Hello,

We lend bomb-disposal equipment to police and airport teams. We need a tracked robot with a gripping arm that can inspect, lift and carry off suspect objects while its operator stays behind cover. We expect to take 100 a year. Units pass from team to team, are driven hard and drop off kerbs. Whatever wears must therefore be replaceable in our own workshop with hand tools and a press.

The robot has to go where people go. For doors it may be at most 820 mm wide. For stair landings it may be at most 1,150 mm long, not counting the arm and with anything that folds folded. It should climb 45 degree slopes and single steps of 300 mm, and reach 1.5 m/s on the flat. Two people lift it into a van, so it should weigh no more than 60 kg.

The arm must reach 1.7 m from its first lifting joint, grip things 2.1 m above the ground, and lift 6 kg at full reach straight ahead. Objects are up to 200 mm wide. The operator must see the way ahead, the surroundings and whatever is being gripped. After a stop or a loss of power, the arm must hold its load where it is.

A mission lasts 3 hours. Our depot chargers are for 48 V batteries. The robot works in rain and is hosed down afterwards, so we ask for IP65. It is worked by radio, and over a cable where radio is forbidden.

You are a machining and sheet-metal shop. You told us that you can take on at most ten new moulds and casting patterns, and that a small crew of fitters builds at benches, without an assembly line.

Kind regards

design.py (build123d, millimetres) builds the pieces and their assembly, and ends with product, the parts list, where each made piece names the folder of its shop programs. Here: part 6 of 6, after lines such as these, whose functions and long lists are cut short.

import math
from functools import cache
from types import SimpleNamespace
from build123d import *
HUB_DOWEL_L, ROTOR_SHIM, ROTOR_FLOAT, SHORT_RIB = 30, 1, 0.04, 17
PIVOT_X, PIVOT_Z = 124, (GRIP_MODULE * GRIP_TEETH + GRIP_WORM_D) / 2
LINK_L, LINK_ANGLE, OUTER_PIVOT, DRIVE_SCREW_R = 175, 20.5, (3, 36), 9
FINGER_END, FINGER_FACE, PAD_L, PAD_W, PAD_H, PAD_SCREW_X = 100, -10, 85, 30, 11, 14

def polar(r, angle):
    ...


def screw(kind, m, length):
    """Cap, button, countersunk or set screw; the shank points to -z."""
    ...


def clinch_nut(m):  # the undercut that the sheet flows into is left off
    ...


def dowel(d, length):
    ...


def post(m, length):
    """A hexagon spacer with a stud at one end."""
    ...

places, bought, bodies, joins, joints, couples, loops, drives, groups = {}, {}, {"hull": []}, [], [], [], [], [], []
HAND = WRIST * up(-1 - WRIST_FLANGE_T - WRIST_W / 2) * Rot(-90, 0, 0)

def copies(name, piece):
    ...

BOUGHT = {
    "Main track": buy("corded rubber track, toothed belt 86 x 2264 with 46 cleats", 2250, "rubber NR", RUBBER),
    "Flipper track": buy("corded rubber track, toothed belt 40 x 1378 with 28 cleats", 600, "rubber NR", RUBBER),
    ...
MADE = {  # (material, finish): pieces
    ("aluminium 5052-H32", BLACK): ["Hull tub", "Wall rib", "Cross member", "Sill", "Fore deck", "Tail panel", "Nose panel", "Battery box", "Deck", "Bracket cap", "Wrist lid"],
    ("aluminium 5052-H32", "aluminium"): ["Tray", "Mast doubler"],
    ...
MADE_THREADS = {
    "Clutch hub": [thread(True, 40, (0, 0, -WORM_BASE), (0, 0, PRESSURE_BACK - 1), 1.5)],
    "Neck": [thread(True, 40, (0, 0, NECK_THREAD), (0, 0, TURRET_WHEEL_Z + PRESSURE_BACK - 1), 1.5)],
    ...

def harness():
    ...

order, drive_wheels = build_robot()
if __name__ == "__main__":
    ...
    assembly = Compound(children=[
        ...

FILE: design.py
        *copies("Cap screw M5x70", screw("Cap", 5, 70)),  # Cap screw M5x70
        *copies("Cap screw M6x10", screw("Cap", 6, 10)),  # Cap screw M6x10
        *copies("Cap screw M6x16", screw("Cap", 6, 16)),  # Cap screw M6x16
        *copies("Cap screw M6x20", screw("Cap", 6, 20)),  # Cap screw M6x20
        *copies("Cap screw M6x30", screw("Cap", 6, 30)),  # Cap screw M6x30
        *copies("Countersunk screw M3x8", screw("Countersunk", 3, 8)),  # Countersunk screw M3x8
        *copies("Countersunk screw M3x10", screw("Countersunk", 3, 10)),  # Countersunk screw M3x10
        *copies("Countersunk screw M3x16", screw("Countersunk", 3, 16)),  # Countersunk screw M3x16
        *copies("Countersunk screw M3x25", screw("Countersunk", 3, 25)),  # Countersunk screw M3x25
        *copies("Countersunk screw M4x10", screw("Countersunk", 4, 10)),  # Countersunk screw M4x10
        *copies("Countersunk screw M4x16", screw("Countersunk", 4, 16)),  # Countersunk screw M4x16
        *copies("Countersunk screw M4x20", screw("Countersunk", 4, 20)),  # Countersunk screw M4x20
        *copies("Countersunk screw M5x50", screw("Countersunk", 5, 50)),  # Countersunk screw M5x50
        *copies("Countersunk screw M5x70", screw("Countersunk", 5, 70)),  # Countersunk screw M5x70
        *copies("Countersunk screw M6x16", screw("Countersunk", 6, 16)),  # Countersunk screw M6x16
        *copies("Countersunk screw M6x20", screw("Countersunk", 6, 20)),  # Countersunk screw M6x20
        *copies("Countersunk screw M8x20", screw("Countersunk", 8, 20)),  # Countersunk screw M8x20
        *copies("Set screw M3x6", screw("Set", 3, 6)),  # Set screw M3x6
        *copies("Clinch nut M3", clinch_nut(3)),  # Clinch nut M3
        *copies("Clinch nut M4", clinch_nut(4)),  # Clinch nut M4
        *copies("Clinch nut M5", clinch_nut(5)),  # Clinch nut M5
        *copies("Clinch nut M6", clinch_nut(6)),  # Clinch nut M6
        *copies("Dowel 4x10", dowel(4, 10)),  # Dowel 4x10
        *copies("Dowel 4x16", dowel(4, 16)),  # Dowel 4x16
        *copies("Dowel 4x30", dowel(4, HUB_DOWEL_L)),  # Dowel 4x30
        *copies("Dowel 6x12", dowel(6, 12)),  # Dowel 6x12
        *copies("Dowel 6x16", dowel(6, 16)),  # Dowel 6x16
        *copies("Dowel 6x30", dowel(6, HUB_DOWEL_L)),  # Dowel 6x30
        *copies("Dowel 8x55", dowel(8, 55)),  # Dowel 8x55
        *copies("Post M3x10", post(3, 10)),  # Post M3x10
        *copies("Post M3x25", post(3, 25)),  # Post M3x25
        *copies("Post M3x32", post(3, 32)),  # Post M3x32
        *copies("Post M3x8", post(3, 8)),  # Post M3x8
        *copies("Post M4x40", post(4, 40)),  # Post M4x40
    ])
    product = {
        "name": "Tracked bomb-disposal robot",
        "yearly": 100,
        "pieces": {**{name: {"folder": name.lower().replace(" ", "_"), "material": material, "finish": finish, **({"threads": MADE_THREADS[name]} if name in MADE_THREADS else {})}
                      for (material, finish), names in MADE.items() for name in names}, **BOUGHT, **bought},
        "bodies": bodies,
        "joins": joins,  # besides these, every screw is set with medium threadlocker
        "joints": joints,
        "loops": loops,
        "couples": couples,
        "drives": drives,
        "rolls": {"along": [1, 0, 0], "wheels": drive_wheels},
        # The payload holds at full reach to the front, with the flippers laid forward; to the side the controller shortens the reach, or the robot would tip.
        "tools": [{"on": "Finger-1", "at": list((HAND * Pos(PIVOT_X + polar(LINK_L, LINK_ANGLE)[0] + FINGER_END - PAD_L / 2)).position), "payload_kg": 6}],
        # 48 V battery rail, 60 A: two packs of 10 Ah, each on a sealed socket in its box -> fuse block (60 A) -> contactor; single cores of 6 mm2, d 4.5. The charge socket has a fuse of its own (10 A, d 4).
        # Pre-charge: on RUN the module fills the drive rail's 2.4 mF from a fuse of its own (5 A, d 2.5) through 10 ohm, 5.5 A at most, and feeds the contactor's coil only once the rail is within 4 V of the packs.
        # 48 V drive rail, 50 A: contactor -> track driver (6 mm2) and -> fuse block. From there one fuse of 10 A feeds the flipper and turret boards, and one the arm's five boards: PTFE cores of 1.3 mm2, d 2,
        # twisted in the hull (d 4) and loose in the arm. A slow fuse of 5 A and the minus bar feed the brake chopper (two cores of 1.5 mm2, d 2.5), which takes what the motors generate once the contactor is open.
        # 12 V rail, 10 A: fuse block (5 A) -> main switch -> converter -> power board, whose fused sockets feed the stop circuit, controller, radios, lamps, bus and accessory sockets.
        # On that board each pin-out has a plug of its own: converter JST NV, stop button and watchdog JST XA of 2 and 3 pins, contactor Micro-Fit, fused outlets JST VH of 2 pins, or 3 with RUN.
        # Stop circuit: stop button, the controller's watchdog contact and a self-holding relay lie in series and make the RUN line. It holds pre-charge module and contactor in, enables the track driver,
        # and gates bridge and brake transistor on each driver board. Without it all torque is off and all brakes set, whatever the rail does, until the operator resets the relay.
        # Track driver and bus get RUN through a diode each, so that a chafed core can't feed it back; on a stop a second relay earths the bus's RUN core, and such a core blows the bus's fuse.
        # Track motors, 25 A peak: track driver, three cores of 2.5 mm2 in a sleeve (d 7), and a lead for brake and Hall sensors (d 4); CAN from the controller.
        # Flipper and turret motors, 8 A peak: a driver board each on the tray, with leads for the phases (3 x 0.75 mm2, d 3.5), brake (d 2), Hall sensors and encoder head (d 2.5).
        # Shoulder, elbow and wrist pitch motors, 12 A peak: the driver board in each drum (three cores of 0.75 mm2, d 1.6), with the brake's and the encoder reader's leads (d 1.5).
        # Roll and grip motors, 3 A peak: a driver board each in the wrist box, with leads for the phases and Hall sensors (d 2) and the brake (d 1.5); the roll encoder (d 2) plugs in there.
        # Each wrist camera (d 2.5) plugs into one of those boards. Every board crosses the two video pairs, so that each camera has a pair of its own; the last board's jumper ends the CAN.
        # The bus (CAN, RUN, 12 V and two video pairs: nine cores of 0.05 mm2, d 3.5) runs in one chain through all seven boards. It and the arm's two cores are threaded with bare crimp
        # contacts, and their plug housings are clipped on afterward. They twist between the bush at each output and a free loop under the cover, whose end is tied to a post of the board.
        # Mast head, front camera and tether socket: controller (blue). Each radio has a data lead to the controller and a coaxial lead to its antenna. There is no fan.
        "cables": harness(),
        "order": order,
        # The flanges of axle housings, turret box, mast, joints and wrist box, and the small covers, are sealed with a film of jointing compound that isn't drawn
        "spec": {"grams": 60000, "size": [None, 745, None], "volts": 48, "watts": 320, "run_hours": 3, "ip": 65},
        "show": [
            {"move": {"roll": 400, "flippers": 202, "pan": 40, "tilt": -20}, "seconds": 1.2},  # the flippers go down before the arm goes out
            {"move": {"shoulder": 20, "elbow": 15, "pan": 0}, "seconds": 1},
            {"move": {"turret": -90, "shoulder": 40, "pan": -50, "grip": 20}, "seconds": 0.9},
            {"move": {"shoulder": 100, "elbow": 25, "wrist pitch": -20, "wrist roll": 90}, "seconds": 1},
            {"move": {"grip": -12}, "seconds": 0.5},
            {"move": {"shoulder": 55, "elbow": 60, "wrist pitch": 10, "wrist roll": 0, "tilt": 15}, "seconds": 1},
            {"move": {"roll": 0}, "seconds": 0.7},
        ],
    }
